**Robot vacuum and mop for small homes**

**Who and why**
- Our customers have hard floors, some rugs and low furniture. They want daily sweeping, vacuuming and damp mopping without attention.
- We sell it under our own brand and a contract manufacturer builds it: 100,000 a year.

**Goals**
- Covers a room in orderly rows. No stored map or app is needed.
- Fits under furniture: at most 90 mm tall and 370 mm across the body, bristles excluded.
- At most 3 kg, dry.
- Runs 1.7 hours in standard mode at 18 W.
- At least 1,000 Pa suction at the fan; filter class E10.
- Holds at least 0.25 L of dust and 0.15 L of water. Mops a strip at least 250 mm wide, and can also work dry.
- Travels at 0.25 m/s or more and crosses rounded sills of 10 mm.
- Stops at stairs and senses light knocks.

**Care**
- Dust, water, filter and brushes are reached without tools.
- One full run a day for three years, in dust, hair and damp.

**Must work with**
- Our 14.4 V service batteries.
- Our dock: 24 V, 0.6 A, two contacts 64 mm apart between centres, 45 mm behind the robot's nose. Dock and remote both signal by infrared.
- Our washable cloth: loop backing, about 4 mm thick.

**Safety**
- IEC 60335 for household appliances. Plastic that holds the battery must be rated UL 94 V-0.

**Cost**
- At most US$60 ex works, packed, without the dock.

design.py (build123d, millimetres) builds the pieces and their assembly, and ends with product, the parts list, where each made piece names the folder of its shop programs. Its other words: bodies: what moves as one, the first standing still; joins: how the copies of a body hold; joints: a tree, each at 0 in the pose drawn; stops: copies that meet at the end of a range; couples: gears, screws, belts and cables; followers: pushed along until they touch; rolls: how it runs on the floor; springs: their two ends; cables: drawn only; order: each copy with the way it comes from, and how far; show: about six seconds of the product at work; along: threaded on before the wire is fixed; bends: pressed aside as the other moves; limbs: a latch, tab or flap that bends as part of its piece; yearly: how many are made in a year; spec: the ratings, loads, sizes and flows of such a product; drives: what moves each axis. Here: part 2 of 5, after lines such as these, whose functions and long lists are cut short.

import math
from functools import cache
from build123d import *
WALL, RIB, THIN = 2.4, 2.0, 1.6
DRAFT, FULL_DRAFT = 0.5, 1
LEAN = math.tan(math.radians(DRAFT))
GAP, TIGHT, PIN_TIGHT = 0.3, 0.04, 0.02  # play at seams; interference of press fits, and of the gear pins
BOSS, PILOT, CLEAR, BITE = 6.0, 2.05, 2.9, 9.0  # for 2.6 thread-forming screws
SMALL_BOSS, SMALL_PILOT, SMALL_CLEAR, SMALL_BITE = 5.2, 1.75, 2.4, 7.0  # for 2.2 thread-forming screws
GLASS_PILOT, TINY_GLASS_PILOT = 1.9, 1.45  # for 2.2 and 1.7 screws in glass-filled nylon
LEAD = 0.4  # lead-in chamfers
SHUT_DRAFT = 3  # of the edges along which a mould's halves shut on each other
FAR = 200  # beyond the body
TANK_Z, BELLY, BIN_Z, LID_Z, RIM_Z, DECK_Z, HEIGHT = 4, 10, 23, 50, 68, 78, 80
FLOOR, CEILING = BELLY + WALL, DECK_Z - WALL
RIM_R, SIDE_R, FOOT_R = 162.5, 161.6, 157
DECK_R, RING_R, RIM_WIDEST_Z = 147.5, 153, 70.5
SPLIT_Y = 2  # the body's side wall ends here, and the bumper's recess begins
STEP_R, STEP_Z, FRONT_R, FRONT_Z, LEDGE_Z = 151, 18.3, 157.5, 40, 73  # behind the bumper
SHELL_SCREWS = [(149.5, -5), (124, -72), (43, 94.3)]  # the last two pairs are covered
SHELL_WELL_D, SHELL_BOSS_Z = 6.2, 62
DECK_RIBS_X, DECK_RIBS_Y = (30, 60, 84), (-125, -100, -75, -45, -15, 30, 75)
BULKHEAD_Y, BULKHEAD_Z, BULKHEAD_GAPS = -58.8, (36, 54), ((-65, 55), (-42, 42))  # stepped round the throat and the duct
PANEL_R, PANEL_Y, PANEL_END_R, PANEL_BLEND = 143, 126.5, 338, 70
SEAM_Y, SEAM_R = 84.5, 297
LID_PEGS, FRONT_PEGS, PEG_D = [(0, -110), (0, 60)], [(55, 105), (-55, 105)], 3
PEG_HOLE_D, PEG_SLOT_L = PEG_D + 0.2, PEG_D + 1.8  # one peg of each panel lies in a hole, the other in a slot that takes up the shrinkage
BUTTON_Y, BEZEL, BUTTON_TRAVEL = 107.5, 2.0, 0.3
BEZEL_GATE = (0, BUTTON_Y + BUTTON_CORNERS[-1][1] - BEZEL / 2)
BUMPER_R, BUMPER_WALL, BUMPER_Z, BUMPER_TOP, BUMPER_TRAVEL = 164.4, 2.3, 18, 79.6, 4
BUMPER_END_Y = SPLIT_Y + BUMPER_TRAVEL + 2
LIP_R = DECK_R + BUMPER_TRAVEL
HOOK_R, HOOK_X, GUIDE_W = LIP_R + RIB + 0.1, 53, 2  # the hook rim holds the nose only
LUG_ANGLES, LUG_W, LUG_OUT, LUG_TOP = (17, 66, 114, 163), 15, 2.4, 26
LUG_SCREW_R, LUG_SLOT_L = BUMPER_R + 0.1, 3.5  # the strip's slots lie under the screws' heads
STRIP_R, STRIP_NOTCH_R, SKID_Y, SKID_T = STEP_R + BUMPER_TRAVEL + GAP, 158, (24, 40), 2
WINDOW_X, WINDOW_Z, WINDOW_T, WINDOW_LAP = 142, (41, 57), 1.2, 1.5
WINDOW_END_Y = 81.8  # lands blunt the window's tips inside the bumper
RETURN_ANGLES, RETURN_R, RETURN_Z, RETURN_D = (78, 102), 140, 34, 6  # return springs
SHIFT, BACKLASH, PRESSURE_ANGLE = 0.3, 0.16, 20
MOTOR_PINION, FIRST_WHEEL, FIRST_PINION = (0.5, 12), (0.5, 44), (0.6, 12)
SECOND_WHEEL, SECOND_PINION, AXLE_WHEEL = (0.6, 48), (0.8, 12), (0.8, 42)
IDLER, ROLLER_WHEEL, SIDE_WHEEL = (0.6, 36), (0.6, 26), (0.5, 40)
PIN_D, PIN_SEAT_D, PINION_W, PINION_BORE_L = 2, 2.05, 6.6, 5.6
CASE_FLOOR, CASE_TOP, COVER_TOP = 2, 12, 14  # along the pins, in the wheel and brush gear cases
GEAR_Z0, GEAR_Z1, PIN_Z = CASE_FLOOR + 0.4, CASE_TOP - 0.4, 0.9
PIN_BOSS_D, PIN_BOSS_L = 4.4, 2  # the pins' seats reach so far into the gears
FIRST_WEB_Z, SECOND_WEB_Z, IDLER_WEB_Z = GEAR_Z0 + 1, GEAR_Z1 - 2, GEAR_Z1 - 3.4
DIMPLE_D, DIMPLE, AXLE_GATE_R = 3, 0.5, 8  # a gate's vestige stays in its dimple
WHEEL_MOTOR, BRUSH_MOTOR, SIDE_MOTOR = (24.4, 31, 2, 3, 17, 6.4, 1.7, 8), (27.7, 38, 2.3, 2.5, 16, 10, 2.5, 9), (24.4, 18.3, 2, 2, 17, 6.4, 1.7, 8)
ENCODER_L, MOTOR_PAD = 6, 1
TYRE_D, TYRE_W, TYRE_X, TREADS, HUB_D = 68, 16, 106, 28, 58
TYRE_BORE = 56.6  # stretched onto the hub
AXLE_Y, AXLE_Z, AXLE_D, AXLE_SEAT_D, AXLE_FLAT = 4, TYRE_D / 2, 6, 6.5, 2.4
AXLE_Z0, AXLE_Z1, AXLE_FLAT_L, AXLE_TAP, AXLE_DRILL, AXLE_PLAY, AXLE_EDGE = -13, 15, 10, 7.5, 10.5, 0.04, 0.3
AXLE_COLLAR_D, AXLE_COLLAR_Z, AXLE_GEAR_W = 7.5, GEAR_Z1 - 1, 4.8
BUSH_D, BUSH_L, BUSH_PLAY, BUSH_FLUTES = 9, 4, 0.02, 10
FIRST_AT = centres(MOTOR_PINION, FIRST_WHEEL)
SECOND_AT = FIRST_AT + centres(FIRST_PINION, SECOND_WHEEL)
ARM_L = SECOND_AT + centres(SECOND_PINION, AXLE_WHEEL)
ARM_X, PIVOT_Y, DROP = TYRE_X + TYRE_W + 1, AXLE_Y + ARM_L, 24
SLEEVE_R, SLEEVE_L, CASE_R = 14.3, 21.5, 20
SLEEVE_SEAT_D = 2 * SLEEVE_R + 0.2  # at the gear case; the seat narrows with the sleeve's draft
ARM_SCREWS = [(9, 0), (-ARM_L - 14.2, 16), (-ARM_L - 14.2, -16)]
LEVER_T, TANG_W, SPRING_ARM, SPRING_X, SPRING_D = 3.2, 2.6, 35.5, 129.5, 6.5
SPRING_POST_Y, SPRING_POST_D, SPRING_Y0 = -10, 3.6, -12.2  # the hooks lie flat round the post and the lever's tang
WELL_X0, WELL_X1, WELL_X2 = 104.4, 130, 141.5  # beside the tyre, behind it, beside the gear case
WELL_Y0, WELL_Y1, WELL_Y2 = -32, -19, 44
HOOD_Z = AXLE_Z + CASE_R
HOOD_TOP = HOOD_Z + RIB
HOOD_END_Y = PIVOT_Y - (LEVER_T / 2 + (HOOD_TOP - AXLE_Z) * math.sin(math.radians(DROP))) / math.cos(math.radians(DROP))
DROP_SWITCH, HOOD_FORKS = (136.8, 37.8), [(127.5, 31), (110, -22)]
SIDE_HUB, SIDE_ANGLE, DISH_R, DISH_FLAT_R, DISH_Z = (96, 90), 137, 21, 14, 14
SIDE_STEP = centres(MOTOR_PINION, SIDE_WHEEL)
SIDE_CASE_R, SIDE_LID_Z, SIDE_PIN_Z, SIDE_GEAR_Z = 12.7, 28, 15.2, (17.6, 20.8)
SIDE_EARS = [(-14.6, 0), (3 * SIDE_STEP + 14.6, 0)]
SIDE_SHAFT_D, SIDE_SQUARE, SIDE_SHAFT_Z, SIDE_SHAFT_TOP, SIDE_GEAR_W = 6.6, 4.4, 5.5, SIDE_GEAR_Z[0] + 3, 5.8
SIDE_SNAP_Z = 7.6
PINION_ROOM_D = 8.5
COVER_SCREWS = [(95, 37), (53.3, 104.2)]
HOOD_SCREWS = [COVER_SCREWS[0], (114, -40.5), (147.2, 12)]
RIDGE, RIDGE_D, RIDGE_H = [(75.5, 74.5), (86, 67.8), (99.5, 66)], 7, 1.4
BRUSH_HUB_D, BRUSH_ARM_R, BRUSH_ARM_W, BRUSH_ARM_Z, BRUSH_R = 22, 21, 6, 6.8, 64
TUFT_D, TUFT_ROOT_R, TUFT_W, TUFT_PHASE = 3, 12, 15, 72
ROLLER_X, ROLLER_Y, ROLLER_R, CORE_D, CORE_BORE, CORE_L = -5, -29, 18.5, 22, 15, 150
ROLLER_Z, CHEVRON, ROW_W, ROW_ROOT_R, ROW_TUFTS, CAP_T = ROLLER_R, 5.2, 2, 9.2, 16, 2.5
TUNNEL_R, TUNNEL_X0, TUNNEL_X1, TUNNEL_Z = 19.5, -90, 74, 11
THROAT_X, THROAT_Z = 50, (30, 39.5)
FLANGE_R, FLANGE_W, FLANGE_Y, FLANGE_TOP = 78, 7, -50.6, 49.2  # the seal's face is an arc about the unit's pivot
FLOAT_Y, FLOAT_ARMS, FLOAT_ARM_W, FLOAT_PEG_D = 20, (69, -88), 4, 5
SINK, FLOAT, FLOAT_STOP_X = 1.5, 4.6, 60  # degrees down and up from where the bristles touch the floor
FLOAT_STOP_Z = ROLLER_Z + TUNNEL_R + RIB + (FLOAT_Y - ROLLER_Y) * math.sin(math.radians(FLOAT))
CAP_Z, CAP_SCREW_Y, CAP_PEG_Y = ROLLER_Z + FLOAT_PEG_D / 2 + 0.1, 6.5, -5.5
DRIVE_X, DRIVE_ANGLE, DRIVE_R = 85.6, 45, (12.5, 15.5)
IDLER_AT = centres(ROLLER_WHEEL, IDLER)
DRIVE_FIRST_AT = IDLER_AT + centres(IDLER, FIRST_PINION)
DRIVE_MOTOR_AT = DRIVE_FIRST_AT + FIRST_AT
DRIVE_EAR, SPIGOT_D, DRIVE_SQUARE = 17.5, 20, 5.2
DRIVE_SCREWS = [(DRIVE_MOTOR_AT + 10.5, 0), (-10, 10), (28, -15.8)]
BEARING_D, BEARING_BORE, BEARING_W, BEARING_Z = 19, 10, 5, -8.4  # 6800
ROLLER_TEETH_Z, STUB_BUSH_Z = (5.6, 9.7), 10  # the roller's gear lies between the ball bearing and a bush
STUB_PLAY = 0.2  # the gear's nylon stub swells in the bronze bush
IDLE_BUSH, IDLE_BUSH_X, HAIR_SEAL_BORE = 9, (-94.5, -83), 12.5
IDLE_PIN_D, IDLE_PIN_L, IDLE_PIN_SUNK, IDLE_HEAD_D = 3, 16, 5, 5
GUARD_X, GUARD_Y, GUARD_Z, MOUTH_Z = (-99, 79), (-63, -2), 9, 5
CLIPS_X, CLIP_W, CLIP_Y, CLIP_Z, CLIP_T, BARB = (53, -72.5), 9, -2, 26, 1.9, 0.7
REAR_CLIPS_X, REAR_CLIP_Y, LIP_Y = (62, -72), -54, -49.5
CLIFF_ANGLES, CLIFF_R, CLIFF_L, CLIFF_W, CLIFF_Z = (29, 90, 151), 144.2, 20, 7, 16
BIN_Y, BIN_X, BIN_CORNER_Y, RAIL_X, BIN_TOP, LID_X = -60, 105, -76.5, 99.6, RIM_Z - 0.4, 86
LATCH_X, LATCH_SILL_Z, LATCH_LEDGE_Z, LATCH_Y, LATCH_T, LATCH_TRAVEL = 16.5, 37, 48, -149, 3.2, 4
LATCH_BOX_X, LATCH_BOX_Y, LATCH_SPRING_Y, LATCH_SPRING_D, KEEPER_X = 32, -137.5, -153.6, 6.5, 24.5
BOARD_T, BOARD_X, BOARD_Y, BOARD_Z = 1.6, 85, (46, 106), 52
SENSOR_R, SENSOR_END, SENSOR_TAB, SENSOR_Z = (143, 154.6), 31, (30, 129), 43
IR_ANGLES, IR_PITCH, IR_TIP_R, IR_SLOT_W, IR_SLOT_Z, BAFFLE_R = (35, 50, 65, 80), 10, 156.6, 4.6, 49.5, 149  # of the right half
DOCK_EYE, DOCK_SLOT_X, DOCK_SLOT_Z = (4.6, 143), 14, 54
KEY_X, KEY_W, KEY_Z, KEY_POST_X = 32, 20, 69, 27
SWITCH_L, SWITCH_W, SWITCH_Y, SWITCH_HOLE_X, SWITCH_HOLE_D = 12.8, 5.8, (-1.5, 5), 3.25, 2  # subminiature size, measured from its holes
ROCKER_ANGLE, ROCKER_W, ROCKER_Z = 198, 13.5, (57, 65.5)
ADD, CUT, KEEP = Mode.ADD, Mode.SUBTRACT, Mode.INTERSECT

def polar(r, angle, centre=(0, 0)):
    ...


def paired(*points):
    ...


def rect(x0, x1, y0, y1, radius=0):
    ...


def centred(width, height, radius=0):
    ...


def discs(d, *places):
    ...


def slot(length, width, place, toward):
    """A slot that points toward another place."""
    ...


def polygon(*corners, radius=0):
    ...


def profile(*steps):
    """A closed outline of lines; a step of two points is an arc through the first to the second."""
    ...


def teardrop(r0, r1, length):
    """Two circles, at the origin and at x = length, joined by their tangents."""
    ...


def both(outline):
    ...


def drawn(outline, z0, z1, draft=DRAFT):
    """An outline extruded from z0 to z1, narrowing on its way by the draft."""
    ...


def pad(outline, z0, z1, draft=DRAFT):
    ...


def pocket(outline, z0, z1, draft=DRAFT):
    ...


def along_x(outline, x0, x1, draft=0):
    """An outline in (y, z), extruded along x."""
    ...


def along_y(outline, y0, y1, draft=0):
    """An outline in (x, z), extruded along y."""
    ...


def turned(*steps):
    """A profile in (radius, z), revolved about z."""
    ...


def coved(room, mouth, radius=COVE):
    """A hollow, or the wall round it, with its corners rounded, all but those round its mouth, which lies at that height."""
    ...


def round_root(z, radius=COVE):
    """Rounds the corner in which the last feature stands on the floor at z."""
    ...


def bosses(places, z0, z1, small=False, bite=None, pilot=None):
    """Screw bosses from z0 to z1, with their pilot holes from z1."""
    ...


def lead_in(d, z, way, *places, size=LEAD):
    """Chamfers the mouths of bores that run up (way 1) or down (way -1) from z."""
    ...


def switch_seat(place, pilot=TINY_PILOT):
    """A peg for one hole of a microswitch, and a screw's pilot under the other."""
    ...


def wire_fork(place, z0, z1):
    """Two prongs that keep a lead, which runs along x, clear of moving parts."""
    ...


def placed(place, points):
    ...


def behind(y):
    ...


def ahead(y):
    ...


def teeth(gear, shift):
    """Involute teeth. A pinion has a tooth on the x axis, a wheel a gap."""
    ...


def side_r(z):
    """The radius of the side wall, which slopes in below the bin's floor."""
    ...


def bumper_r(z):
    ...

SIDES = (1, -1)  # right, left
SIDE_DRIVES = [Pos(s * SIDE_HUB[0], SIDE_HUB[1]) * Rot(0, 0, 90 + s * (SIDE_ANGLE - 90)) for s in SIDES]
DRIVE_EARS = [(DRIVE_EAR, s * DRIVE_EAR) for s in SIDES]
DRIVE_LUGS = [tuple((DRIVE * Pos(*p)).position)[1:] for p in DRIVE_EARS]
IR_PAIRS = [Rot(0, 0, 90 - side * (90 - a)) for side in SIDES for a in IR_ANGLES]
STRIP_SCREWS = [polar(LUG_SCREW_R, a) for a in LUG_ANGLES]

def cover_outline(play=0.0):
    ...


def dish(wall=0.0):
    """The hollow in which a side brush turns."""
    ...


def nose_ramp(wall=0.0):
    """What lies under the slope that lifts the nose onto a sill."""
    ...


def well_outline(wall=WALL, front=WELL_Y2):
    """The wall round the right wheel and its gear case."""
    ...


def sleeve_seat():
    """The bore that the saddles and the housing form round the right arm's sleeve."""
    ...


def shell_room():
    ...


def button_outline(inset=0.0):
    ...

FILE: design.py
@cache
def make_top_shell():
    with BuildPart() as shell:
        # Rear: deck, ring and rounded rim
        add(turned((0, RIM_Z), (RIM_R, RIM_Z), (RIM_R, RIM_WIDEST_Z), ((160.4, 75.3), (155.5, 77.4)), (RING_R + 0.5, 77.4), (RING_R + 0.2, 76.6), (RING_R - 0.6, 76.6),
                   (RING_R - 0.8, 77.2), (DECK_R + 0.9, DECK_Z - 0.3), (DECK_R + 0.7, DECK_Z - 1), (DECK_R, DECK_Z - 1), (DECK_R - 0.2, DECK_Z), (0, DECK_Z)))
        add(drawn(behind(SPLIT_Y - 0.4), RIM_Z, HEIGHT), mode=KEEP)
        end = Pos(SPLIT_Y, DECK_Z) * profile((0, -5), ((-1.7, -1.8), (-5, -0.5)), (-5, 1), (0, 1))
        add(along_x(end, -FAR, FAR) - drawn(discs(2 * RING_R), HEIGHT, RIM_Z, 0), mode=CUT)
        # Front: the ledge on which the bumper's lip slides, and the skirt
        z = LEDGE_Z - WALL
        front = turned((0, FRONT_Z), (FRONT_R - (z - FRONT_Z) * LEAN, FRONT_Z), (FRONT_R, z), (FRONT_R, LEDGE_Z), (DECK_R, LEDGE_Z), (DECK_R - 0.05, DECK_Z - 0.5),
                       (DECK_R - 0.5, DECK_Z), (0, DECK_Z))
        add(front & (drawn(ahead(SPLIT_Y), RIM_Z, FRONT_Z) + drawn(ahead(SPLIT_Y - 1), RIM_Z, HEIGHT, 0)))
        add(shell_room(), mode=CUT)
        # The hook rim, with a gap that guides the bumper's nose
        rim = turned((HOOK_R, LEDGE_Z), (HOOK_R + RIB, LEDGE_Z), (HOOK_R + RIB - 0.3, LEDGE_Z + 3.3), (HOOK_R + 0.05, LEDGE_Z + 3.3))
        add(rim & drawn(both(rect(GUIDE_W / 2 + GAP, HOOK_X, 0, FAR)), LEDGE_Z, HEIGHT))
        # Each infrared lens looks through a slot of its own, and a baffle parts it from its neighbour
        for pair in IR_PAIRS:
            for side in SIDES:
                pocket(pair * Pos(FRONT_R, side * IR_PITCH / 2) * centred(8, IR_SLOT_W), FRONT_Z, IR_SLOT_Z)
            pad(pair * rect(BAFFLE_R, FRONT_R - 1.2, -RIB / 2, RIB / 2), z, SENSOR_Z + BOARD_T + GAP)
        pocket(both(rect(RIB / 2 + 0.4, DOCK_SLOT_X, SENSOR_R[0], FAR)), FRONT_Z, DOCK_SLOT_Z)
        pad(rect(-RIB / 2, RIB / 2, DECK_R - WALL + 0.5, FRONT_R - 1.2), z, SENSOR_Z + BOARD_T + GAP)
        # The bulkhead that keeps fingers from the wiring when the bin is out; ribs, which are deeper over the bin;
        # stops for the brush unit, the latch's catch, bosses and the tongue over the main switch
        pad(rect(1 - BIN_X, BIN_X - 1, BULKHEAD_Y, BULKHEAD_Y + RIB), CEILING, BULKHEAD_Z[0])
        round_root(CEILING, RIB / 2)
        for gap, z in zip(BULKHEAD_GAPS, (BULKHEAD_Z[1], RIM_Z + 0.5)):
            pocket(rect(*gap, BULKHEAD_Y - 1, BULKHEAD_Y + RIB + 1), BULKHEAD_Z[0] - 1, z)
        end = DECK_RIBS_X[-1]
        ribs = [rect(side * x - THIN / 2, side * x + THIN / 2, -FAR, BUTTON_Y - 18) for x in DECK_RIBS_X for side in SIDES] + [rect(-end, end, y - THIN / 2, y + THIN / 2) for y in DECK_RIBS_Y]
        ring = (discs(2 * FAR) - discs(2 * (DECK_R - 4 - THIN))) & both(rect(DECK_RIBS_X[0], FAR, -FAR, BIN_Y - 25))
        grid = (ribs[0] + ribs[1:] + ring) & discs(2 * (DECK_R - 4))
        add(drawn(grid, CEILING, RIM_Z) - drawn(ahead(BIN_Y - 5), RIM_Z - 1, RIM_Z + 3, 0))
        with Locations(*paired((FLOAT_STOP_X, ROLLER_Y))):
            pad(centred(5.6, RIB) + centred(RIB + 0.2, 8), CEILING, FLOAT_STOP_Z)
        pad(rect(-LATCH_X, LATCH_X, LATCH_Y - WALL, LATCH_Y + 0.1), CEILING, RIM_Z + GAP)
        bosses(paired(*SHELL_SCREWS), CEILING, SHELL_BOSS_Z, bite=11)
        bosses(paired((KEY_POST_X, BUTTON_Y)), CEILING + 0.5, KEY_Z, small=True, bite=6.5)
        pad(Rot(0, 0, ROCKER_ANGLE) * rect(RIM_R - WALL + 0.1, side_r(RIM_Z) - 0.1, -ROCKER_W / 2 + 0.2, ROCKER_W / 2 - 0.2), RIM_Z, ROCKER_Z[1] + 0.1, 0)
        pocket(button_outline(BEZEL), DECK_Z, CEILING, 0)
        pocket(discs(DIMPLE_D, BEZEL_GATE), DECK_Z, DECK_Z - DIMPLE, 0)  # clears the scar of the bezel's gate
        for loose, fast in (LID_PEGS, FRONT_PEGS):
            pocket(discs(PEG_HOLE_D, fast) + slot(PEG_SLOT_L, PEG_HOLE_D, loose, fast), DECK_Z, CEILING, 0)
    return shell.part


@cache
def panel_outline():
    with BuildSketch() as outline:
        Circle(PANEL_R)
        for side in SIDES:
            add(discs(2 * PANEL_END_R, (0, side * (PANEL_Y - PANEL_END_R))), mode=KEEP)
        fillet([v for v in outline.vertices() if abs(v.Y) > PANEL_Y / 2 and abs(v.X) > 1], PANEL_BLEND)
    return outline.sketch


def panel(outline, pegs):
    with BuildPart() as plate:
        pad(outline, DECK_Z, HEIGHT, 0)
        chamfer(plate.faces().sort_by(Axis.Z)[-1].outer_wire().edges(), 0.4)
        pad(discs(PEG_D, *pegs), DECK_Z, CEILING + 0.2, 0)
    return plate.part


def make_lid_panel():
    with BuildPart() as lid:
        add(panel(panel_outline() - discs(2 * SEAM_R + GAP, (0, SEAM_Y + SEAM_R)), LID_PEGS))
        pocket(discs(9), DECK_Z, DECK_Z + DIMPLE, 0)  # clears the scar of the top shell's gate
    return lid.part


def make_front_panel():
    return panel((panel_outline() & discs(2 * SEAM_R - GAP, (0, SEAM_Y + SEAM_R))) - button_outline(-0.1), FRONT_PEGS)


def make_bezel():
    with BuildPart() as bezel:
        pad(button_outline() - button_outline(BEZEL), DECK_Z, HEIGHT + 0.2, 0)
        chamfer(bezel.faces().sort_by(Axis.Z)[-1].outer_wire().edges(), 0.5)
    return bezel.part


def make_button():
    with BuildPart() as button:
        pad(button_outline(BEZEL + 0.25), CEILING - 0.4, HEIGHT)
        fillet(button.edges().group_by(Axis.Z)[-1], 0.5)
        pad(button_outline(BEZEL - 1), KEY_Z + 5, CEILING - 0.4, 0)  # flange under the deck
        add(coved(drawn(button_outline(BEZEL + 1.5), KEY_Z + 5, HEIGHT - THIN), KEY_Z + 5, THIN / 2), mode=CUT)
        with Locations((0, BUTTON_Y)):  # socket for the key switch's stem
            pad(centred(6.6, 6.6), HEIGHT - THIN, KEY_Z + 5)
            pocket(centred(3.8 - TIGHT, 3.8 - TIGHT), KEY_Z + 5, KEY_Z + 7.3, 0)
            pocket(centred(2.6, 2.6), KEY_Z + 7.3, HEIGHT - THIN, 0)
    return button.part


# ---- Bumper

def bumper_lugs():
    return Sketch([(Rot(0, 0, a) * rect(BUMPER_R - 1.5, BUMPER_R + LUG_OUT, -LUG_W / 2, LUG_W / 2, 1.4)).face() for a in LUG_ANGLES])


def bumper_band(z0, z1):
    return turned(*((bumper_r(z) - w, z) for z, w in ((z0, 0), (z1, 0), (z1, BUMPER_WALL), (z0, BUMPER_WALL))))


def behind_window():
    return turned((0, BUMPER_Z), (BUMPER_R - WINDOW_T, BUMPER_Z), (bumper_r(LEDGE_Z) - WINDOW_T, LEDGE_Z), (0, LEDGE_Z))


def window_opening(play=0.0):
    """Stepped, so that a knock presses the window onto a ledge."""
    outer, inner = (along_y(rect(-WINDOW_X + inset, WINDOW_X - inset, WINDOW_Z[0] + inset, WINDOW_Z[1] - inset, 3 - inset), 60, FAR) for inset in (play, play + WINDOW_LAP))
    return outer - behind_window() + inner


@cache
def make_bumper():
    r, under = bumper_r(LEDGE_Z), BUMPER_TOP - WALL
    with BuildPart() as bumper:
        add(turned((BUMPER_R, BUMPER_Z), (r, LEDGE_Z), ((162, 77.6), (157.5, BUMPER_TOP)), (LIP_R + 1.5, BUMPER_TOP), ((LIP_R + 0.5, BUMPER_TOP - 0.45), (LIP_R + 0.1, BUMPER_TOP - 1.5)),
                   (LIP_R, LEDGE_Z + 0.2), (LIP_R + RIB, LEDGE_Z + 0.2), (LIP_R + RIB + 0.05, under), (157.5, under), ((160.4, 76), (r - BUMPER_WALL, LEDGE_Z)), (BUMPER_R - BUMPER_WALL, BUMPER_Z)))
        add(drawn(ahead(BUMPER_END_Y), BUMPER_Z, HEIGHT), mode=KEEP)
        # Both ends are closed and rounded off; a rib at the nose runs in the hook rim's gap
        y, z = BUMPER_END_Y, LEDGE_Z + 0.2
        webs = rect(-FAR, FAR, y + 0.6, y + 5.5) + rect(-GUIDE_W / 2, GUIDE_W / 2, DECK_R, FAR)
        add(turned((LIP_R + 1, z), (r - 1, z), (161.3, 76.6), (157.5, under + 0.5), (LIP_R + 1, under + 0.5)) & drawn(webs, HEIGHT, LEDGE_Z))
        add(along_x(profile((0, z - 0.6), (y + 0.4, z - 0.6), ((y + 2.8, 77.7), (y + 9, BUMPER_TOP + 0.1)), (y + 9, HEIGHT), (0, HEIGHT)), -FAR, FAR), mode=CUT)
        pocket(both(profile((LIP_R - 2, y), (LIP_R + 7, y + 0.4), ((LIP_R + 2, y + 2.8), (LIP_R - 1.2, y + 9)), (LIP_R - 2, y + 9))), HEIGHT, LEDGE_Z)
        pad(bumper_lugs(), BUMPER_Z, LUG_TOP)
        pocket(discs(SMALL_PILOT, *STRIP_SCREWS), BUMPER_Z, BUMPER_Z + SMALL_BITE - 0.5)
        add(window_opening(), mode=CUT)
    return bumper.part


def make_bumper_window():
    with BuildPart() as window:
        add(bumper_band(BUMPER_Z, LEDGE_Z))
        add(window_opening(0.1), mode=KEEP)
        (z0, z1), r = WINDOW_Z, BUMPER_R - BUMPER_WALL - 1
        add(turned((0, z0 + 0.1), (r, z0 + 0.1), (BUMPER_R, z0 + 0.3), (BUMPER_R, z1 - 0.3), (r, z1 - 0.1), (0, z1 - 0.1)), mode=KEEP)  # draft
        pocket(behind(WINDOW_END_Y), BUMPER_Z, LEDGE_Z, 0)
    return window.part


def make_bumper_strip():
    y = BUMPER_END_Y
    with BuildSketch() as plan:
        Circle(BUMPER_R)
        add(bumper_lugs())
        Circle(STRIP_R, mode=CUT)
        add(behind(y), mode=CUT)
        add(both(profile((STRIP_R - 2, y), (BUMPER_R - WALL, y), ((STRIP_R + 1.8, y + 6.5), (STRIP_R - 2, SKID_Y[0])))), mode=CUT)
        add([Rot(0, 0, a) * rect(STEP_R, STRIP_NOTCH_R, -CLIFF_L / 2 - 1, CLIFF_L / 2 + 1, 1) for a in CLIFF_ANGLES], mode=CUT)
        # All four slots point to the nose, so that the strip stays centred however much more it shrinks than the bumper
        add([slot(LUG_SLOT_L, SMALL_CLEAR, place, (0, LUG_SCREW_R)) for place in STRIP_SCREWS], mode=CUT)
    with BuildPart() as strip:
        pad(plan.sketch, BUMPER_Z, BUMPER_Z - RIB, 0)
        pad(plan.sketch & behind(SKID_Y[1]), BUMPER_Z - RIB, BUMPER_Z - RIB - SKID_T, 0)
    return strip.part


def coil(d, wire, length):
    with BuildPart() as spring:
        with BuildSketch():
            Circle(d / 2)
            Circle(d / 2 - wire, mode=CUT)
        extrude(amount=length)
    return spring.part


RETURN_WIRE, RETURN_L = 0.45, round(bumper_r(RETURN_Z) - BUMPER_WALL - RETURN_R - 0.05, 1)
SPRING_WIRE, SPRING_L = 0.7, PIVOT_Y + 1.8 - SPRING_Y0
LATCH_WIRE, LATCH_SPRING_L = 0.6, LATCH_LEDGE_Z - RIB - BIN_Z - WALL


def make_return_spring():
    return coil(RETURN_D, RETURN_WIRE, RETURN_L)


def make_suspension_spring():
    return coil(SPRING_D, SPRING_WIRE, SPRING_L)


def make_latch_spring():
    return coil(LATCH_SPRING_D, LATCH_WIRE, LATCH_SPRING_L)


# ---- Gears

def gear_bore(z0, z1, d=PIN_D + 0.12):
    pocket(discs(d), z0, z1, 0)
    lead_in(d, z0, 1, size=GAP)


def sunk_bore():
    """The bore of a gear that stands over the seat of its pin."""
    pocket(discs(PIN_BOSS_D + 0.4), GEAR_Z0, GEAR_Z0 + PIN_BOSS_L, 0)
    gear_bore(GEAR_Z0 + PIN_BOSS_L, GEAR_Z1)


def gear_web(gear, hub_d, z0, z1):
    """Cores a wheel out between its hub and its rim."""
    pocket(discs(gear[0] * (gear[1] - 8)) - discs(hub_d), z0, z1, 0)


def pinion(shaft_d):
    """Pressed on until the shaft meets the end of its blind bore."""
    with BuildPart() as gear:
        pad(teeth(MOTOR_PINION, SHIFT), 0, PINION_W, 0)
        gear_bore(0, PINION_BORE_L, shaft_d - TIGHT)
    return gear.part


def make_motor_pinion():
    return pinion(WHEEL_MOTOR[2])


def make_brush_pinion():
    return pinion(BRUSH_MOTOR[2])


def make_first_gear():
    with BuildPart() as gear:
        pad(teeth(FIRST_WHEEL, -SHIFT), GEAR_Z0, GEAR_Z0 + 3, 0)
        pad(teeth(FIRST_PINION, SHIFT), GEAR_Z0 + 3, GEAR_Z1, 0)
        gear_web(FIRST_WHEEL, 8.4, GEAR_Z0, FIRST_WEB_Z)
        sunk_bore()
    return gear.part


def make_second_gear():
    with BuildPart() as gear:
        pad(teeth(SECOND_PINION, SHIFT), GEAR_Z0, GEAR_Z1 - 4, 0)
        pad(teeth(SECOND_WHEEL, -SHIFT), GEAR_Z1 - 4, GEAR_Z1, 0)
        gear_web(SECOND_WHEEL, 6.5, GEAR_Z1, SECOND_WEB_Z)
        sunk_bore()
    return gear.part

def make_axle_gear():
    """Pressed on until its hub meets the axle's collar."""
    top, bore = GEAR_Z0 + AXLE_GEAR_W, AXLE_SEAT_D - 2 * TIGHT
    with BuildPart() as gear:
        pad(teeth(AXLE_WHEEL, -SHIFT), GEAR_Z0, top, 0)
        pad(discs(11.5), GEAR_Z0, AXLE_COLLAR_Z)
        gear_web(AXLE_WHEEL, 11.6, top, GEAR_Z0 + 2.2)
        add(turned((0, GEAR_Z0), (bore / 2, GEAR_Z0), (bore / 2, top), (AXLE_SEAT_D / 2 + 0.1, top + 2 * LEAD), (AXLE_SEAT_D / 2 + 0.15, AXLE_COLLAR_Z), (0, AXLE_COLLAR_Z)), mode=CUT)
        pocket(discs(DIMPLE_D, (AXLE_GATE_R, 0)), GEAR_Z0, GEAR_Z0 + DIMPLE, SHUT_DRAFT)
    return gear.part


def make_idler_gear():
    z0, z1 = GEAR_Z0 + PIN_BOSS_L, ROLLER_TEETH_Z[0] + 0.2
    with BuildPart() as gear:
        pad(teeth(IDLER, -SHIFT), z1, GEAR_Z1, 0)
        pad(discs(5), z1, z0)
        gear_web(IDLER, 6, GEAR_Z1, IDLER_WEB_Z)
        gear_bore(z0, GEAR_Z1)
    return gear.part


STUB_TOP = STUB_BUSH_Z + BUSH_L - 2 * GAP  # leaves room for the gate's vestige


def make_roller_gear():
    end, shoulder, (z0, z1) = TUNNEL_X1 + 0.5 - DRIVE_X, BEARING_Z + BEARING_W, ROLLER_TEETH_Z
    seat, stub = (BEARING_BORE + TIGHT) / 2, (AXLE_D - STUB_PLAY) / 2
    with BuildPart() as gear:
        pad(teeth(ROLLER_WHEEL, SHIFT), z1, z0)
        pad(discs(12), z0, shoulder)
        add(turned((0, shoulder), (seat, shoulder), (seat, BEARING_Z), (seat - 0.12, BEARING_Z - 2 * LEAD), (seat - 0.12, end), (0, end)))
        add(turned((0, z1), (stub, z1), (stub, STUB_TOP - GAP), (stub - GAP, STUB_TOP), (0, STUB_TOP)))
        pocket(centred(DRIVE_SQUARE + 0.3, DRIVE_SQUARE + 0.3), end, end + 8)  # socket for the roller
        pocket(centred(DRIVE_SQUARE + 0.9, DRIVE_SQUARE + 0.9), end, end + LEAD, 45)
        pocket(discs(DRIVE_SQUARE), end + 8, z0 + 2)
        pocket(discs(AXLE_D - 2 * RIB + 0.4), z0 + 2, STUB_TOP - RIB)
    return gear.part


def make_side_gear():
    with BuildPart() as gear:
        pad(teeth(MOTOR_PINION, SHIFT), 0, 3.4, 0)
        pad(teeth(SIDE_WHEEL, -SHIFT), 3.4, SIDE_GEAR_W, 0)
        gear_bore(0, SIDE_GEAR_W)
    return gear.part


def snap_section(depth, width):
    """The two grooves in a side shaft's square, or the beads of the hub that enter them."""
    x, z = SIDE_SQUARE / 2, SIDE_SNAP_Z
    return along_y(both(polygon((x + 0.1, z - depth - 0.4), (x - depth, z - 0.3), (x - depth, z + 0.3), (x + 0.1, z + depth + 0.4))), -width / 2, width / 2)


def make_side_shaft():
    z0, z1 = SIDE_GEAR_Z[0] + 0.2, SIDE_SHAFT_TOP
    with BuildPart() as gear:
        pad(teeth(SIDE_WHEEL, -SHIFT), z0, z1, 0)
        pad(discs(SIDE_SHAFT_D), z0, DISH_Z - 2)
        pad(centred(SIDE_SQUARE, SIDE_SQUARE), DISH_Z - 2, SIDE_SHAFT_Z)
        chamfer(gear.edges().group_by(Axis.Z)[0], 0.5)
        add(snap_section(0.55, 3.2), mode=CUT)
        pocket(discs(PIN_D - TIGHT), z1, SIDE_PIN_Z, 0)
        lead_in(PIN_D - TIGHT, z1, -1)
    return gear.part


def gear_pin_seats(places, z, way):
    """Thrust bosses and blind holes for gear pins: tight in a case's floor (way 1), a slip fit in its cover (way -1)."""
    d, mouth = (PIN_D - PIN_TIGHT, z + GAP + PIN_BOSS_L) if way > 0 else (PIN_SEAT_D, z - GAP)
    pad(discs(PIN_BOSS_D, *places), z, mouth, 0)
    pocket(discs(d, *places), mouth, z - way * (CASE_FLOOR - PIN_Z), 0)
    lead_in(d, mouth, -way, *places)


def bush_seat(mouth, end):
    pocket(discs(BUSH_D - 2 * TIGHT), mouth, end, 0)
    lead_in(BUSH_D - 2 * TIGHT, mouth, math.copysign(1, end - mouth))


def motor_holes(motor, x, z0, z1):
    pocket(discs(motor[5] + 0.1, (x, 0)) + discs(motor[3] + 0.3, (x, motor[4] / 2), (x, -motor[4] / 2)), z0, z1, 0)


# ---- Wheels and arms

ARM_PINS = [(-FIRST_AT, 0), (-SECOND_AT, 0)]


def arm_outline(inset=0.0):
    return Pos(-ARM_L, 0) * teardrop(CASE_R - inset, SLEEVE_R - inset, ARM_L)


def cover_lip(room, avoid):
    """The lap that keeps dust out of a gear case."""
    pad(room(THIN + 0.15) - room(THIN + 1.05) - avoid, CASE_TOP, CASE_TOP - 0.35, 0)


def lever_relief():
    tang = SPRING_X - ARM_X - TANG_W / 2
    return along_x(polygon((SPRING_ARM - 9, 0), (SPRING_ARM - 4.5, tang), (SPRING_ARM + 5, tang), (SPRING_ARM + 7, 0)), -LEVER_T, LEVER_T)


@cache
def make_right_arm_case():
    with BuildPart() as case:
        pad(arm_outline(), 0, CASE_TOP, FULL_DRAFT)
        add(coved(drawn(arm_outline(THIN), CASE_TOP, CASE_FLOOR, FULL_DRAFT), CASE_TOP, THIN / 2), mode=CUT)
        pad(discs(SMALL_BOSS + 0.4, *ARM_SCREWS[1:]) - arm_outline(0.8), 0, CASE_TOP)
        pad(rect(ARM_SCREWS[0][0], SLEEVE_R - 1, -1, 1), CASE_FLOOR, CASE_TOP)
        pad(discs(SMALL_BOSS, ARM_SCREWS[0]), CASE_FLOOR, CASE_TOP)
        pocket(discs(GLASS_PILOT, *ARM_SCREWS), CASE_TOP, CASE_TOP - SMALL_BITE)
        # The motor's sleeve is the arm's pivot
        pad(discs(2 * SLEEVE_R) - discs(WHEEL_MOTOR[0] + 0.2), 0, -SLEEVE_L)
        lead_in(WHEEL_MOTOR[0] + 0.2 + 2 * SLEEVE_L * LEAN, -SLEEVE_L, 1)
        motor_holes(WHEEL_MOTOR, 0, 0, CASE_FLOOR)
        gear_pin_seats(ARM_PINS, CASE_FLOOR, 1)
        with Locations((-ARM_L, 0)):
            seat_z = CASE_FLOOR + GAP - BUSH_L
            pad(discs(BUSH_D + 4), 0, seat_z - 1, 0)
            bush_seat(CASE_FLOOR, seat_z)
            pocket(discs(AXLE_D + 0.8), seat_z, seat_z - 1, 0)
        # Lever for the spring, the drop switch and the lower stop
        tang = SPRING_X - ARM_X + TANG_W / 2
        pad(rect(-LEVER_T / 2, LEVER_T / 2, SLEEVE_R - 1, SPRING_ARM + 3), 0, CASE_TOP)
        pocket(rect(-LEVER_T, LEVER_T, SPRING_ARM - 4.5, FAR), CASE_TOP, tang)
        add(lever_relief(), mode=CUT)
        pocket(discs(2.4, (LEVER_T / 2 + 0.65, SPRING_ARM)), tang, tang - TANG_W, 0)
    return case.part


def make_left_arm_case():
    return mirror(make_right_arm_case(), Plane.XZ)


def make_arm_cover():
    seat_z = CASE_TOP - GAP + BUSH_L
    with BuildPart() as cover:
        pad(arm_outline(0.2) + discs(SMALL_BOSS + 0.2, *ARM_SCREWS[1:]), CASE_TOP, COVER_TOP, 0)
        cover_lip(arm_outline, discs(SMALL_BOSS + 4, *ARM_SCREWS))
        gear_pin_seats(ARM_PINS, CASE_TOP, -1)
        with Locations((-ARM_L, 0)):
            pad(discs(2 * CASE_R - 12), COVER_TOP, COVER_TOP + 1, 0)
            pad(discs(BUSH_D + 4), COVER_TOP, seat_z + 1.2)
            bush_seat(CASE_TOP, seat_z)
        pocket(discs(SMALL_CLEAR, *ARM_SCREWS), CASE_TOP, COVER_TOP, 0)
    return cover.part


def make_axle():
    r, seat, edge = (AXLE_D - AXLE_PLAY) / 2, AXLE_SEAT_D / 2, AXLE_EDGE
    with BuildPart() as axle:
        add(turned((0, AXLE_Z0), (r - edge, AXLE_Z0), (r, AXLE_Z0 + edge), (r, GEAR_Z0), (seat, GEAR_Z0 + LEAD), (seat, AXLE_COLLAR_Z),
                   (AXLE_COLLAR_D / 2, AXLE_COLLAR_Z), (AXLE_COLLAR_D / 2, GEAR_Z1), (r, GEAR_Z1), (r, AXLE_Z1 - edge), (r - edge, AXLE_Z1), (0, AXLE_Z1)))
        pocket(rect(AXLE_FLAT, AXLE_D, -AXLE_D, AXLE_D), AXLE_Z0, AXLE_Z0 + AXLE_FLAT_L, 0)
        pocket(discs(3), AXLE_Z0, AXLE_Z0 + AXLE_TAP, 0)  # M3
        pocket(discs(2.5), AXLE_Z0, AXLE_Z0 + AXLE_DRILL, 0)
    return axle.part


def bush_outline():
    """Fluted, so that the nylon keys into it. It lies between the end of its seat and a gear or collar."""
    with BuildSketch() as outline:
        Circle(BUSH_D / 2)
        with PolarLocations(BUSH_D / 2 + 0.35, BUSH_FLUTES):
            Circle(0.6, mode=CUT)
    return outline.sketch


def make_axle_bush():
    with BuildPart() as bush:
        pad(bush_outline() - discs(AXLE_D + BUSH_PLAY), 0, BUSH_L, 0)
    return bush.part


HUB_SEAT = ARM_X + AXLE_Z0 - TYRE_X  # where the axle ends, from the wheel's inner face
HUB_KEYS, HUB_KEY_W, HUB_KEY_L = 4, 5, 3


def make_wheel_hub():
    with BuildPart() as hub:
        pad(discs(HUB_D), 0, TYRE_W, FULL_DRAFT)
        chamfer(hub.edges().sort_by(Axis.Z)[-1], 2 * LEAD)
        add(coved(drawn(discs(HUB_D - 2 * RIB), TYRE_W, RIB, FULL_DRAFT), TYRE_W, RIB / 2), mode=CUT)
        pad(discs(11), RIB, HUB_SEAT + AXLE_FLAT_L - 0.2)
        round_root(RIB, RIB / 2)
        with PolarLocations(0, 2 * HUB_KEYS, 180 / HUB_KEYS / 2):
            pad(rect(4.5, HUB_D / 2 - 1, -0.7, 0.7), RIB, TYRE_W / 2)
        pocket(discs(AXLE_D + 0.2) - rect(AXLE_FLAT + 0.1, AXLE_D, -AXLE_D, AXLE_D), HUB_SEAT + AXLE_FLAT_L, HUB_SEAT)
        lead_in(AXLE_D + 0.2, HUB_SEAT + AXLE_FLAT_L - 0.2, -1)
        pocket(discs(6.6), 0, HUB_SEAT - 1.8, 0)
        pocket(discs(3.3), 0, HUB_SEAT, 0)
        with PolarLocations(HUB_D / 2, HUB_KEYS):  # notches for the tyre's keys
            pocket(centred(6, HUB_KEY_W + 0.1), TYRE_W, TYRE_W - HUB_KEY_L, 0)
    return hub.part


def tyre_bore():
    return drawn(discs(TYRE_BORE), 0, TYRE_W, FULL_DRAFT) + drawn(discs(TYRE_BORE + 4 * LEAD), 0, 3 * LEAD, 45)


def make_tyre():
    with BuildSketch() as row:
        Circle(TYRE_D / 2)
        with PolarLocations(TYRE_D / 2, TREADS):
            Circle(1.7, mode=CUT)
    with BuildPart() as tyre:
        pad(row.sketch, TYRE_W / 2, 0)
        pad(Rot(0, 0, 180 / TREADS) * row.sketch, TYRE_W / 2, TYRE_W)
        add(tyre_bore(), mode=CUT)
        with PolarLocations(TYRE_BORE / 2 - 0.5, HUB_KEYS):
            pad(centred(2.6, HUB_KEY_W), TYRE_W, TYRE_W - HUB_KEY_L + 0.1, 0)
    return tyre.part


def drum(y, r, x0, x1):
    """Half a drum about a line along x at the axle's height, with drafted ends."""
    return drawn(rect(x0, x1, y - r - 1, y + r + 1), AXLE_Z, AXLE_Z + r + 1) & along_x(discs(2 * r, (y, AXLE_Z)), x0 - 1, x1 + 1)


@cache
def hood_body():
    hood_y = HOOD_END_Y + (HOOD_TOP - AXLE_Z) * LEAN
    return (drum(AXLE_Y, TYRE_D / 2 + 1.5 + RIB, WELL_X0 - WALL, ARM_X + 0.2 + RIB) + drum(PIVOT_Y, SLEEVE_R + WALL, WELL_X0 - WALL, ARM_X - 0.4)
            + drawn(rect(ARM_X + 0.6, WELL_X2 + WALL - 0.2, WELL_Y1 - WALL + 0.2, hood_y), AXLE_Z, HOOD_TOP))


def hood_room():
    """The room over the gear case. The case stops on its roof, which runs out flat toward the tyre."""
    with BuildPart() as room:
        pad(rect(ARM_X - 0.35, WELL_X2 + 0.2, WELL_Y1 - 0.2, FAR), AXLE_Z, HOOD_Z)
        fillet([edge for edge in room.edges() if edge.center().X > ARM_X and edge.center().Z > AXLE_Z + 1], RIB / 2)
    return room.part


@cache
def make_right_wheel_housing():
    with BuildPart() as housing:
        add(hood_body())
        (x0, y0), (x1, y1), (x2, y2) = HOOD_SCREWS
        ears = [rect(x0 - 3.5, WELL_X0, y0 - 3.5, y0 + 3.5, 3), rect(x1 - 3.5, x1 + 3.5, y1 - 3.5, WELL_Y0, 3), rect(WELL_X2 - 3, x2 + 3.5, y2 - 3.5, y2 + 3.5, 3)]
        pad((well_outline() & behind(WELL_Y1)) + ears, AXLE_Z, AXLE_Z + RIB, 0)
        for place, top in zip(HOOD_FORKS, (HOOD_TOP + 7, RIM_Z)):
            wire_fork(Pos(*place), HOOD_TOP - 0.5, top)
        add([coved(drum(AXLE_Y, TYRE_D / 2 + 1.5, WELL_X0 - 0.3, ARM_X + 0.2), AXLE_Z, RIB / 2), hood_room()], mode=CUT)
        add([sleeve_seat(), along_x(discs(SLEEVE_SEAT_D, (PIVOT_Y, AXLE_Z)), ARM_X, FAR)], mode=CUT)
        pocket(discs(CLEAR, *HOOD_SCREWS), AXLE_Z, AXLE_Z + RIB, 0)
        # Post for the spring, seat of the drop switch
        shoulder = AXLE_Z + SPRING_ARM - SPRING_D / 2 - 0.1
        pad(rect(SPRING_X - 2, SPRING_X + 2, SPRING_POST_Y - 2.5, SPRING_POST_Y + 7), HOOD_TOP, shoulder)
        pad(discs(SPRING_POST_D, (SPRING_X, SPRING_POST_Y)), shoulder, CEILING - 0.5)
        pad(discs(4.2, (DROP_SWITCH[0] + SWITCH_HOLE_X, DROP_SWITCH[1])), HOOD_Z, HOOD_Z - 4)
        switch_seat(Pos(*DROP_SWITCH, HOOD_TOP), TINY_GLASS_PILOT)
    return housing.part


def make_left_wheel_housing():
    return mirror(make_right_wheel_housing(), Plane.YZ)


# ---- Side brushes

def side_case(inset=0.0):
    return teardrop(SIDE_CASE_R - inset, SIDE_CASE_R - inset, 3 * SIDE_STEP)


def ridge():
    """The crescent behind the dish, which bends the tufts down before they pass the wheel."""
    z = BELLY + RIDGE_D / 2
    with BuildPart() as bead:
        with BuildLine() as path:
            ThreePointArc(*((*point, z - sink) for point, sink in zip(RIDGE, (-0.1, RIDGE_H, -0.1))))
        with BuildSketch(Plane(path.line @ 0, z_dir=path.line % 0)):
            Circle(RIDGE_D / 2)
        sweep()
        split(bisect_by=Plane.XY.offset(BELLY), keep=Keep.BOTTOM)
    return bead.part


@cache
def make_right_side_cover():
    place = SIDE_DRIVES[0]
    with BuildPart() as cover:
        pad(cover_outline(), BELLY, FLOOR, 0)
        add([part & drawn(cover_outline(), BELLY, SIDE_LID_Z, 0) for part in (dish(WALL), nose_ramp(WALL))])
        add(ridge())
        # The gear case on its back
        pad(place * (side_case() - side_case(THIN + 0.1)), FLOOR, SIDE_LID_Z, FULL_DRAFT)
        bosses(placed(place, SIDE_EARS), FLOOR, SIDE_LID_Z, small=True, pilot=GLASS_PILOT)
        pad(discs(SIDE_SHAFT_D + 4, SIDE_HUB), DISH_Z, SIDE_GEAR_Z[0] + 0.1)
        for k, z in enumerate(SIDE_GEAR_Z, 1):
            pin = placed(place, [(k * SIDE_STEP, 0)])
            pad(discs(4.6, *pin), FLOOR, z - 0.1)
            pocket(discs(PIN_D - PIN_TIGHT, *pin), z, SIDE_PIN_Z, 0)
            lead_in(PIN_D - PIN_TIGHT, z - 0.1, -1, *pin, size=GAP)
        add([dish(), nose_ramp()], mode=CUT)
        pocket(discs(SIDE_SHAFT_D + 0.2, SIDE_HUB), SIDE_GEAR_Z[0] + 0.1, DISH_Z)
        pocket(discs(BOSS - 0.2, *COVER_SCREWS), BELLY, BELLY + 1.2, 0)
        pocket(discs(CLEAR, *COVER_SCREWS), BELLY, FLOOR, 0)
    return cover.part


def make_left_side_cover():
    return mirror(make_right_side_cover(), Plane.YZ)


def pinion_room():
    """The recess that keeps the lid off the end of the motor's pinion."""
    return drawn(discs(PINION_ROOM_D, (3 * SIDE_STEP, 0)), SIDE_LID_Z, SIDE_LID_Z + WALL - CASE_FLOOR, SHUT_DRAFT)


def make_side_gear_lid():
    top = SIDE_LID_Z + WALL
    with BuildPart() as lid:
        pad(side_case(0.3) + discs(SMALL_BOSS + 0.6, *SIDE_EARS), SIDE_LID_Z, top, 0)
        for k, z in enumerate((SIDE_SHAFT_TOP + 0.2, *(z + SIDE_GEAR_W + 0.2 for z in SIDE_GEAR_Z))):
            with Locations((k * SIDE_STEP, 0)):
                pad(discs(4.4), SIDE_LID_Z, z)
                pocket(discs(PIN_D + 0.25), z, top - 1)
                lead_in(PIN_D + 0.25, z, 1)
        motor_holes(SIDE_MOTOR, 3 * SIDE_STEP, SIDE_LID_Z, top)
        add(pinion_room(), mode=CUT)
        pocket(discs(SMALL_BOSS + 1, *SIDE_EARS), top, SIDE_LID_Z + RIB, 0)
        pocket(discs(SMALL_CLEAR, *SIDE_EARS), SIDE_LID_Z, top, 0)
    return lid.part


def tuft_roots(length):
    root = along_x(discs(TUFT_D, (0, BRUSH_ARM_Z)), TUFT_ROOT_R, TUFT_ROOT_R + length)
    return [Rot(0, 0, a) * root for a in (0, 120, 240)]


def side_brush_hub(square_angle):
    r, top = BRUSH_HUB_D / 2, BRUSH_ARM_Z + 2.6
    with BuildPart() as hub:
        add(turned((0, 2.8), (4.4, 2.8), (4.7, 2.4), (5.5, 2.4), ((9, 3.9), (r, BRUSH_ARM_Z)), (r - 0.1, top), (0, top)))
        with PolarLocations(0, 3):
            add(along_x(Pos(0, BRUSH_ARM_Z) * centred(BRUSH_ARM_W, 5, 1.5), r - 2.5, BRUSH_ARM_R))
        add(turned((4.4, top), (4.5, 4.6), (5.5, 4.6), (r - 2.6, BRUSH_ARM_Z), (r - 2.4, top)), mode=CUT)
        pad(discs(8.6), top - 1, DISH_Z - 2.1)
        pocket(Rot(0, 0, square_angle) * centred(SIDE_SQUARE - TIGHT, SIDE_SQUARE - TIGHT), DISH_Z - 2, SIDE_SHAFT_Z - 0.3)
        add(Rot(0, 0, square_angle) * snap_section(0.5, 2.8))
        add(tuft_roots(BRUSH_ARM_R), mode=CUT)
    return hub.part


def make_right_brush_hub():
    return side_brush_hub(SIDE_ANGLE - TUFT_PHASE)


def make_left_brush_hub():
    return mirror(make_right_brush_hub(), Plane.XZ)


def make_tuft():
    x0, x1, count = BRUSH_ARM_R + 0.5, BRUSH_R, 4
    with BuildPart() as fan:
        pad(polygon((x0, -1.4), (x1, -TUFT_W / 2), (x1, TUFT_W / 2), (x0, 1.4)), 0, BELLY, 0)
        add(along_y(polygon((x0, BRUSH_ARM_Z - 1.2), (x1, 0.1), (x1, 1.3), (x0, BRUSH_ARM_Z + 1.2)), -TUFT_W, TUFT_W), mode=KEEP)
        for k in range(1, count):
            y, start = TUFT_W * (k / count - 0.5), 0.35 + 0.2 * (k % 2)
            pocket(polygon((x0 + start * (x1 - x0), y * (0.19 + 0.81 * start)), (x1 + 0.1, y - 0.6), (x1 + 0.1, y + 0.6)), 0, BELLY, 0)
        add(tuft_roots(x0 + 1 - TUFT_ROOT_R)[0])
    return fan.part


# ---- Main roller, its housing and its guard

def tunnel(wall, x0, x1):
    r = TUNNEL_R + wall
    upper = drawn(rect(x0, x1, ROLLER_Y - r - 1, ROLLER_Y + r + 1), ROLLER_Z, ROLLER_Z + r + 1) & along_x(discs(2 * r, (ROLLER_Y, ROLLER_Z)), x0 - 1, x1 + 1)
    return upper + drawn(rect(x0, x1, ROLLER_Y - r, ROLLER_Y + r), ROLLER_Z, TUNNEL_Z, DRAFT if wall else -DRAFT)


THROAT_Y, THROAT_END_Y = FLOAT_Y - FLANGE_R, ROLLER_Y + 2
THROAT_SECTION = (ROLLER_X - THROAT_X, ROLLER_X + THROAT_X, *THROAT_Z)


@cache
def roller_room():
    return coved(tunnel(0, TUNNEL_X0, TUNNEL_X1), TUNNEL_Z, RIB / 2)


def throat():
    """The way from the tunnel to the bin; its mouth's upper edge is broken."""
    x0, x1, _, z = THROAT_SECTION
    y = FLOAT_Y - math.sqrt(FLANGE_R ** 2 - (z - ROLLER_Z) ** 2)
    bevel = polygon((y + 0.7, z - 0.1), (y - 0.3, z + 0.4), (-FAR, z + 0.4), (-FAR, z - 0.1))
    return along_y(rect(*THROAT_SECTION), THROAT_Y - 1, THROAT_END_Y, DRAFT) + along_x(bevel, x0 + 0.1, x1 - 0.1)


def about_pivot(r):
    return along_x(discs(2 * r, (FLOAT_Y, ROLLER_Z)), -FAR, FAR)


def ahead_of_flange(outline, top):
    return drawn(outline, ROLLER_Z, top) & about_pivot(FLANGE_R - RIB)


def flange_wings():
    """The room between the flange and the tunnel, beside the throat."""
    return ahead_of_flange(Pos(ROLLER_X, 0) * both(rect(THROAT_X + RIB, THROAT_X + FLANGE_W + 1, -FAR, FLANGE_Y + 0.05)), FLANGE_TOP)


def idle_slot():
    half = IDLE_BUSH / 2 + 0.25
    return drawn(rect(GUARD_X[0] - 5, TUNNEL_X0 + 1, ROLLER_Y - half, ROLLER_Y + half), TUNNEL_Z, ROLLER_Z + IDLE_BUSH / 2 + 0.1)


def two_ways(outline, z0, z1, z=ROLLER_Z):
    """A wall that is drafted up and down from the parting."""
    pad(outline, z, z0)
    pad(outline, z, z1)


def drive_holes(x1=TUNNEL_X1 + RIB):
    return [along_x(discs(PILOT, *DRIVE_LUGS), x1, TUNNEL_X1 + RIB - BITE, DRAFT), along_x(discs(SPIGOT_D + 0.2, (ROLLER_Y, ROLLER_Z)), x1, TUNNEL_X1 - 0.5)]


@cache
def make_brush_housing():
    front, rear, end = ROLLER_Y + TUNNEL_R + 1, ROLLER_Y - TUNNEL_R - 1, TUNNEL_X1 + RIB
    x0, x1 = THROAT_SECTION[:2]
    with BuildPart() as housing:
        add(tunnel(RIB, TUNNEL_X0 - RIB, end))
        # Throat to the bin, and the flange on which its seal slides
        walls = drawn(rect(x0 - RIB, x1 + RIB, THROAT_Y, THROAT_END_Y + RIB), ROLLER_Z, THROAT_Z[1] + RIB) & about_pivot(FLANGE_R - 1)
        add([walls, drawn(rect(x0 - FLANGE_W, x1 + FLANGE_W, -FAR, FLANGE_Y), ROLLER_Z, FLANGE_TOP) & about_pivot(FLANGE_R)])
        add([flange_wings(), ahead_of_flange(rect(x0, x1, -FAR, FLANGE_Y), THROAT_Z[0] - RIB)], mode=CUT)
        roots = housing.edges().filter_by(Axis.X).filter_by_position(Axis.Z, THROAT_Z[0] - RIB - GAP, FLANGE_TOP).filter_by_position(Axis.Y, THROAT_Y, FLANGE_Y)
        fillet([edge for edge in roots if edge.length > THROAT_X and edge.is_interior], RIB / 2)
        # Arms with pivot pegs
        for x in FLOAT_ARMS:
            plan = rect(x - FLOAT_ARM_W / 2, x + FLOAT_ARM_W / 2, front, FLOAT_Y + 3)
            two_ways(plan, ROLLER_Z - 3, CAP_Z - 0.9)
            add(along_x(discs(FLOAT_PEG_D, (FLOAT_Y, ROLLER_Z)), x, x + math.copysign(8, x)))
        # Ledges for the guard's clips
        for xs, wall_y, y, way in ((CLIPS_X, front, CLIP_Y, 1), (REAR_CLIPS_X, rear, REAR_CLIP_Y, -1)):
            for x in xs:
                pad(rect(x - CLIP_W / 2, x + CLIP_W / 2, wall_y - way * 2, y - way * 0.1), ROLLER_Z, CLIP_Z)
                pocket(rect(x - CLIP_W / 2 + THIN, x + CLIP_W / 2 - THIN, wall_y + way * 1.1, y - way * THIN), ROLLER_Z, CLIP_Z - RIB)
        # Seat of the idle bush, lugs for the gear case
        half = IDLE_BUSH / 2 + RIB + 0.3
        two_ways(rect(IDLE_BUSH_X[0] - 1.5, TUNNEL_X0 - 1, ROLLER_Y - half, ROLLER_Y + half), TUNNEL_Z, ROLLER_Z + half)
        (y, z), side_lug = DRIVE_LUGS
        add(along_x(discs(BOSS, *DRIVE_LUGS) + polygon((y - BOSS / 2, z), (y + BOSS / 2, z), (y + BOSS / 2 + 0.2, z - 5), (y - BOSS / 2 - 0.2, z - 5))
                    + rect(front, side_lug[0], ROLLER_Z - 2, ROLLER_Z + 2), end - BITE - 1.5, end))
        add([roller_room(), throat(), idle_slot(), *drive_holes()], mode=CUT)
    return housing.part


DRIVE_PINS = [(IDLER_AT, 0), (DRIVE_FIRST_AT, 0)]


def make_pivot_cap():
    with BuildPart() as cap:
        pad(rect(-3, 3, CAP_PEG_Y - 3.5, CAP_SCREW_Y + 3.5, 1), 0, RIB, 0)
        pocket(discs(SMALL_CLEAR, (0, CAP_SCREW_Y)) + discs(2.5, (0, CAP_PEG_Y)), 0, RIB, 0)
    return cap.part


def drive_outline(inset=0.0):
    return teardrop(DRIVE_R[0] - inset, DRIVE_R[1] - inset, DRIVE_MOTOR_AT)


def drive_case_bores():
    face = TUNNEL_X1 + RIB - DRIVE_X
    r, mouth = BEARING_D / 2 - TIGHT, BEARING_Z + 2.9
    return [turned((0, CASE_FLOOR), (r + 0.4, CASE_FLOOR), (r + 0.28, mouth + 2 * LEAD), (r, mouth), (r, BEARING_Z), (0, BEARING_Z)),
            drawn(discs(BOSS - 0.4, *DRIVE_EARS), CASE_FLOOR, face + 2.5)]


def make_brush_gear_case():
    face = TUNNEL_X1 + RIB - DRIVE_X
    with BuildPart() as case:
        pad(drive_outline(), 0, CASE_TOP, FULL_DRAFT)
        add(coved(drawn(drive_outline(THIN), CASE_TOP, CASE_FLOOR, FULL_DRAFT), CASE_TOP, THIN / 2), mode=CUT)
        pad(discs(SMALL_BOSS + 0.4, *DRIVE_SCREWS[1:]) - drive_outline(0.8), 0, CASE_TOP)
        pad(rect(DRIVE_SCREWS[0][0], DRIVE_MOTOR_AT + DRIVE_R[1] - 1, -1, 1), CASE_FLOOR, CASE_TOP)
        bosses(DRIVE_SCREWS[:1], CASE_FLOOR, CASE_TOP, small=True, pilot=GLASS_PILOT)
        pocket(discs(GLASS_PILOT, *DRIVE_SCREWS[1:]), CASE_TOP, CASE_TOP - SMALL_BITE)
        # Bearing boss with its spigot, and two legs that are screwed to the housing
        pad(discs(2 * DRIVE_R[0]), 0, face, FULL_DRAFT)
        pad(discs(SPIGOT_D), face, face - 1.5, 0)
        pad(discs(BOSS + 2.4, *DRIVE_EARS), 0, face)
        # A flange and three webs tie the legs to the floor, the boss and each other
        with Locations(*(Pos(DRIVE_EAR, 0) * Rot(0, 0, side * 90) for side in SIDES)):
            pad(teardrop(BOSS + 2.4, BOSS / 2 + 1.3, DRIVE_EAR), 0, CASE_FLOOR, 0)
        webs = [Rot(0, 0, side * 45) * rect(DRIVE_R[0] - 1, math.hypot(*DRIVE_EARS[0]), -RIB / 2, RIB / 2) for side in SIDES]
        pad(rect(DRIVE_EAR - RIB / 2, DRIVE_EAR + RIB / 2, -DRIVE_EAR, DRIVE_EAR) + webs, 0, face + GAP)
        add(drive_case_bores(), mode=CUT)
        pocket(discs(BEARING_D - 2.5), BEARING_Z, face - 1.5, 0)
        pocket(discs(CLEAR, *DRIVE_EARS), face, face + 2.5, 0)
        pad(discs(BRUSH_MOTOR[0] - 4, (DRIVE_MOTOR_AT, 0)), 0, -MOTOR_PAD, 0)
        motor_holes(BRUSH_MOTOR, DRIVE_MOTOR_AT, -MOTOR_PAD, CASE_FLOOR)
        gear_pin_seats(DRIVE_PINS, CASE_FLOOR, 1)
    return case.part


def make_brush_gear_cover():
    with BuildPart() as cover:
        pad(drive_outline(0.2) + discs(SMALL_BOSS + 0.2, *DRIVE_SCREWS[1:]), CASE_TOP, COVER_TOP, 0)
        cover_lip(drive_outline, discs(SMALL_BOSS + 4, *DRIVE_SCREWS))
        gear_pin_seats(DRIVE_PINS, CASE_TOP, -1)
        # The idler's seat is a slot along the line of centres, in which its two meshes cancel
        pocket(slot(PIN_SEAT_D + GAP, PIN_SEAT_D, *DRIVE_PINS), CASE_TOP - GAP, COVER_TOP - PIN_Z, 0)
        pad(discs(BUSH_D + 4), CASE_TOP, STUB_BUSH_Z, 0)
        pad(discs(BUSH_D + 4), COVER_TOP, COVER_TOP + 1, 0)
        bush_seat(STUB_BUSH_Z, STUB_BUSH_Z + BUSH_L)
        pocket(discs(SMALL_CLEAR, *DRIVE_SCREWS), CASE_TOP, COVER_TOP, 0)
    return cover.part


def chevron(x):
    """How far a row stands off the roller's centre line."""
    return CHEVRON * (4 * min(abs(x), CORE_L / 2) / CORE_L - 1)


def row_foot(width, r0, r1, length=CORE_L):
    xs = (-length / 2, 0, length / 2)
    plan = polygon(*((x, chevron(x) - width / 2) for x in xs), *((x, chevron(x) + width / 2) for x in xs[::-1]))
    return drawn(plan, 0, ROLLER_R, 0) & along_x(discs(2 * r1) - discs(2 * r0), -CORE_L, CORE_L)


def radial(x, r):
    """The point (y, z) of a row at radius r."""
    return polar(r, 90 - math.degrees(math.asin(chevron(x) / (CORE_D / 2))))


def core_grooves():
    groove = row_foot(ROW_W, ROW_ROOT_R, CORE_D / 2 + 1)
    return [Rot(a, 0, 0) * groove for a in (0, 90, 180, 270)]


def core_bore(side):
    return along_x(discs(CORE_BORE), side * CORE_L / 2, side * 1.2, DRAFT)


@cache
def make_roller_core():
    with BuildPart() as core:
        add(along_x(discs(CORE_D), -CORE_L / 2, CORE_L / 2))
        add([core_bore(side) for side in SIDES], mode=CUT)
        add(core_grooves(), mode=CUT)
    return core.part


def row_loft(section, x0, x1):
    """Lofts section(root, tip) along half a row."""
    xs = [x0 + (x1 - x0) * k / 4 for k in range(5)]
    return Solid.make_loft([(Plane.YZ.offset(x) * section(radial(x, CORE_D / 2), radial(x, ROLLER_R - 0.5))).wire() for x in xs])


def make_roller_blade():
    def foot(root, tip):
        return Pos(*root) * rect(-ROW_W / 2 + 0.02, ROW_W / 2 - 0.02, -1.4, 0.6)

    def leaf(root, tip):
        return polygon((root[0] - 0.6, root[1] + 0.3), (root[0] + 0.6, root[1] + 0.3), (tip[0] + 0.5, tip[1]), (tip[0] - 0.5, tip[1]))

    with BuildPart() as blade:
        for side in SIDES:
            add(row_loft(foot, 0, side * (CORE_L / 2 - 0.1)))
            add(row_loft(leaf, side * 2.2, side * (CORE_L / 2 - 0.3)))
    return blade.part


def make_bristle_row():
    xs = [side * (4.2 + k * (CORE_L / 2 - 6.6) / (ROW_TUFTS - 1)) for side in SIDES for k in range(ROW_TUFTS)]
    with BuildPart() as row:
        add(row_foot(ROW_W - 0.06, ROW_ROOT_R + 0.05, CORE_D / 2 + 0.6, CORE_L - 0.2))
        with Locations(*(Plane((x, *radial(x, CORE_D / 2)), x_dir=(1, 0, 0), z_dir=(0, *radial(x, 1))) for x in xs)):
            Cone(0.8, 2.1, ROLLER_R - CORE_D / 2 - 0.15, align=(Align.CENTER, Align.CENTER, Align.MIN))
    return row.part


def roller_plug():
    """The flange, and the plug that is cemented into the core."""
    pad(discs(CORE_D + 2), 0, CAP_T, 0)
    pad(discs(CORE_BORE - 0.06) - discs(CORE_BORE - 3.6), 0, -9)


def make_roller_drive_end():
    with BuildPart() as end:
        roller_plug()
        pad(centred(DRIVE_SQUARE, DRIVE_SQUARE, 0.6), CAP_T, CAP_T + 7.5)
        pocket(discs(2.4), 0, CAP_T + 5.5)
    return end.part


def make_roller_idle_end():
    with BuildPart() as end:
        roller_plug()
        pad(discs(6.6), 0, -6.5)
        pocket(discs(IDLE_PIN_D - TIGHT), CAP_T, -IDLE_PIN_SUNK, 0)
        lead_in(IDLE_PIN_D - TIGHT, CAP_T, -1)
    return end.part


IDLE_HEAD_X = ROLLER_X - CORE_L / 2 + IDLE_PIN_SUNK - IDLE_PIN_L
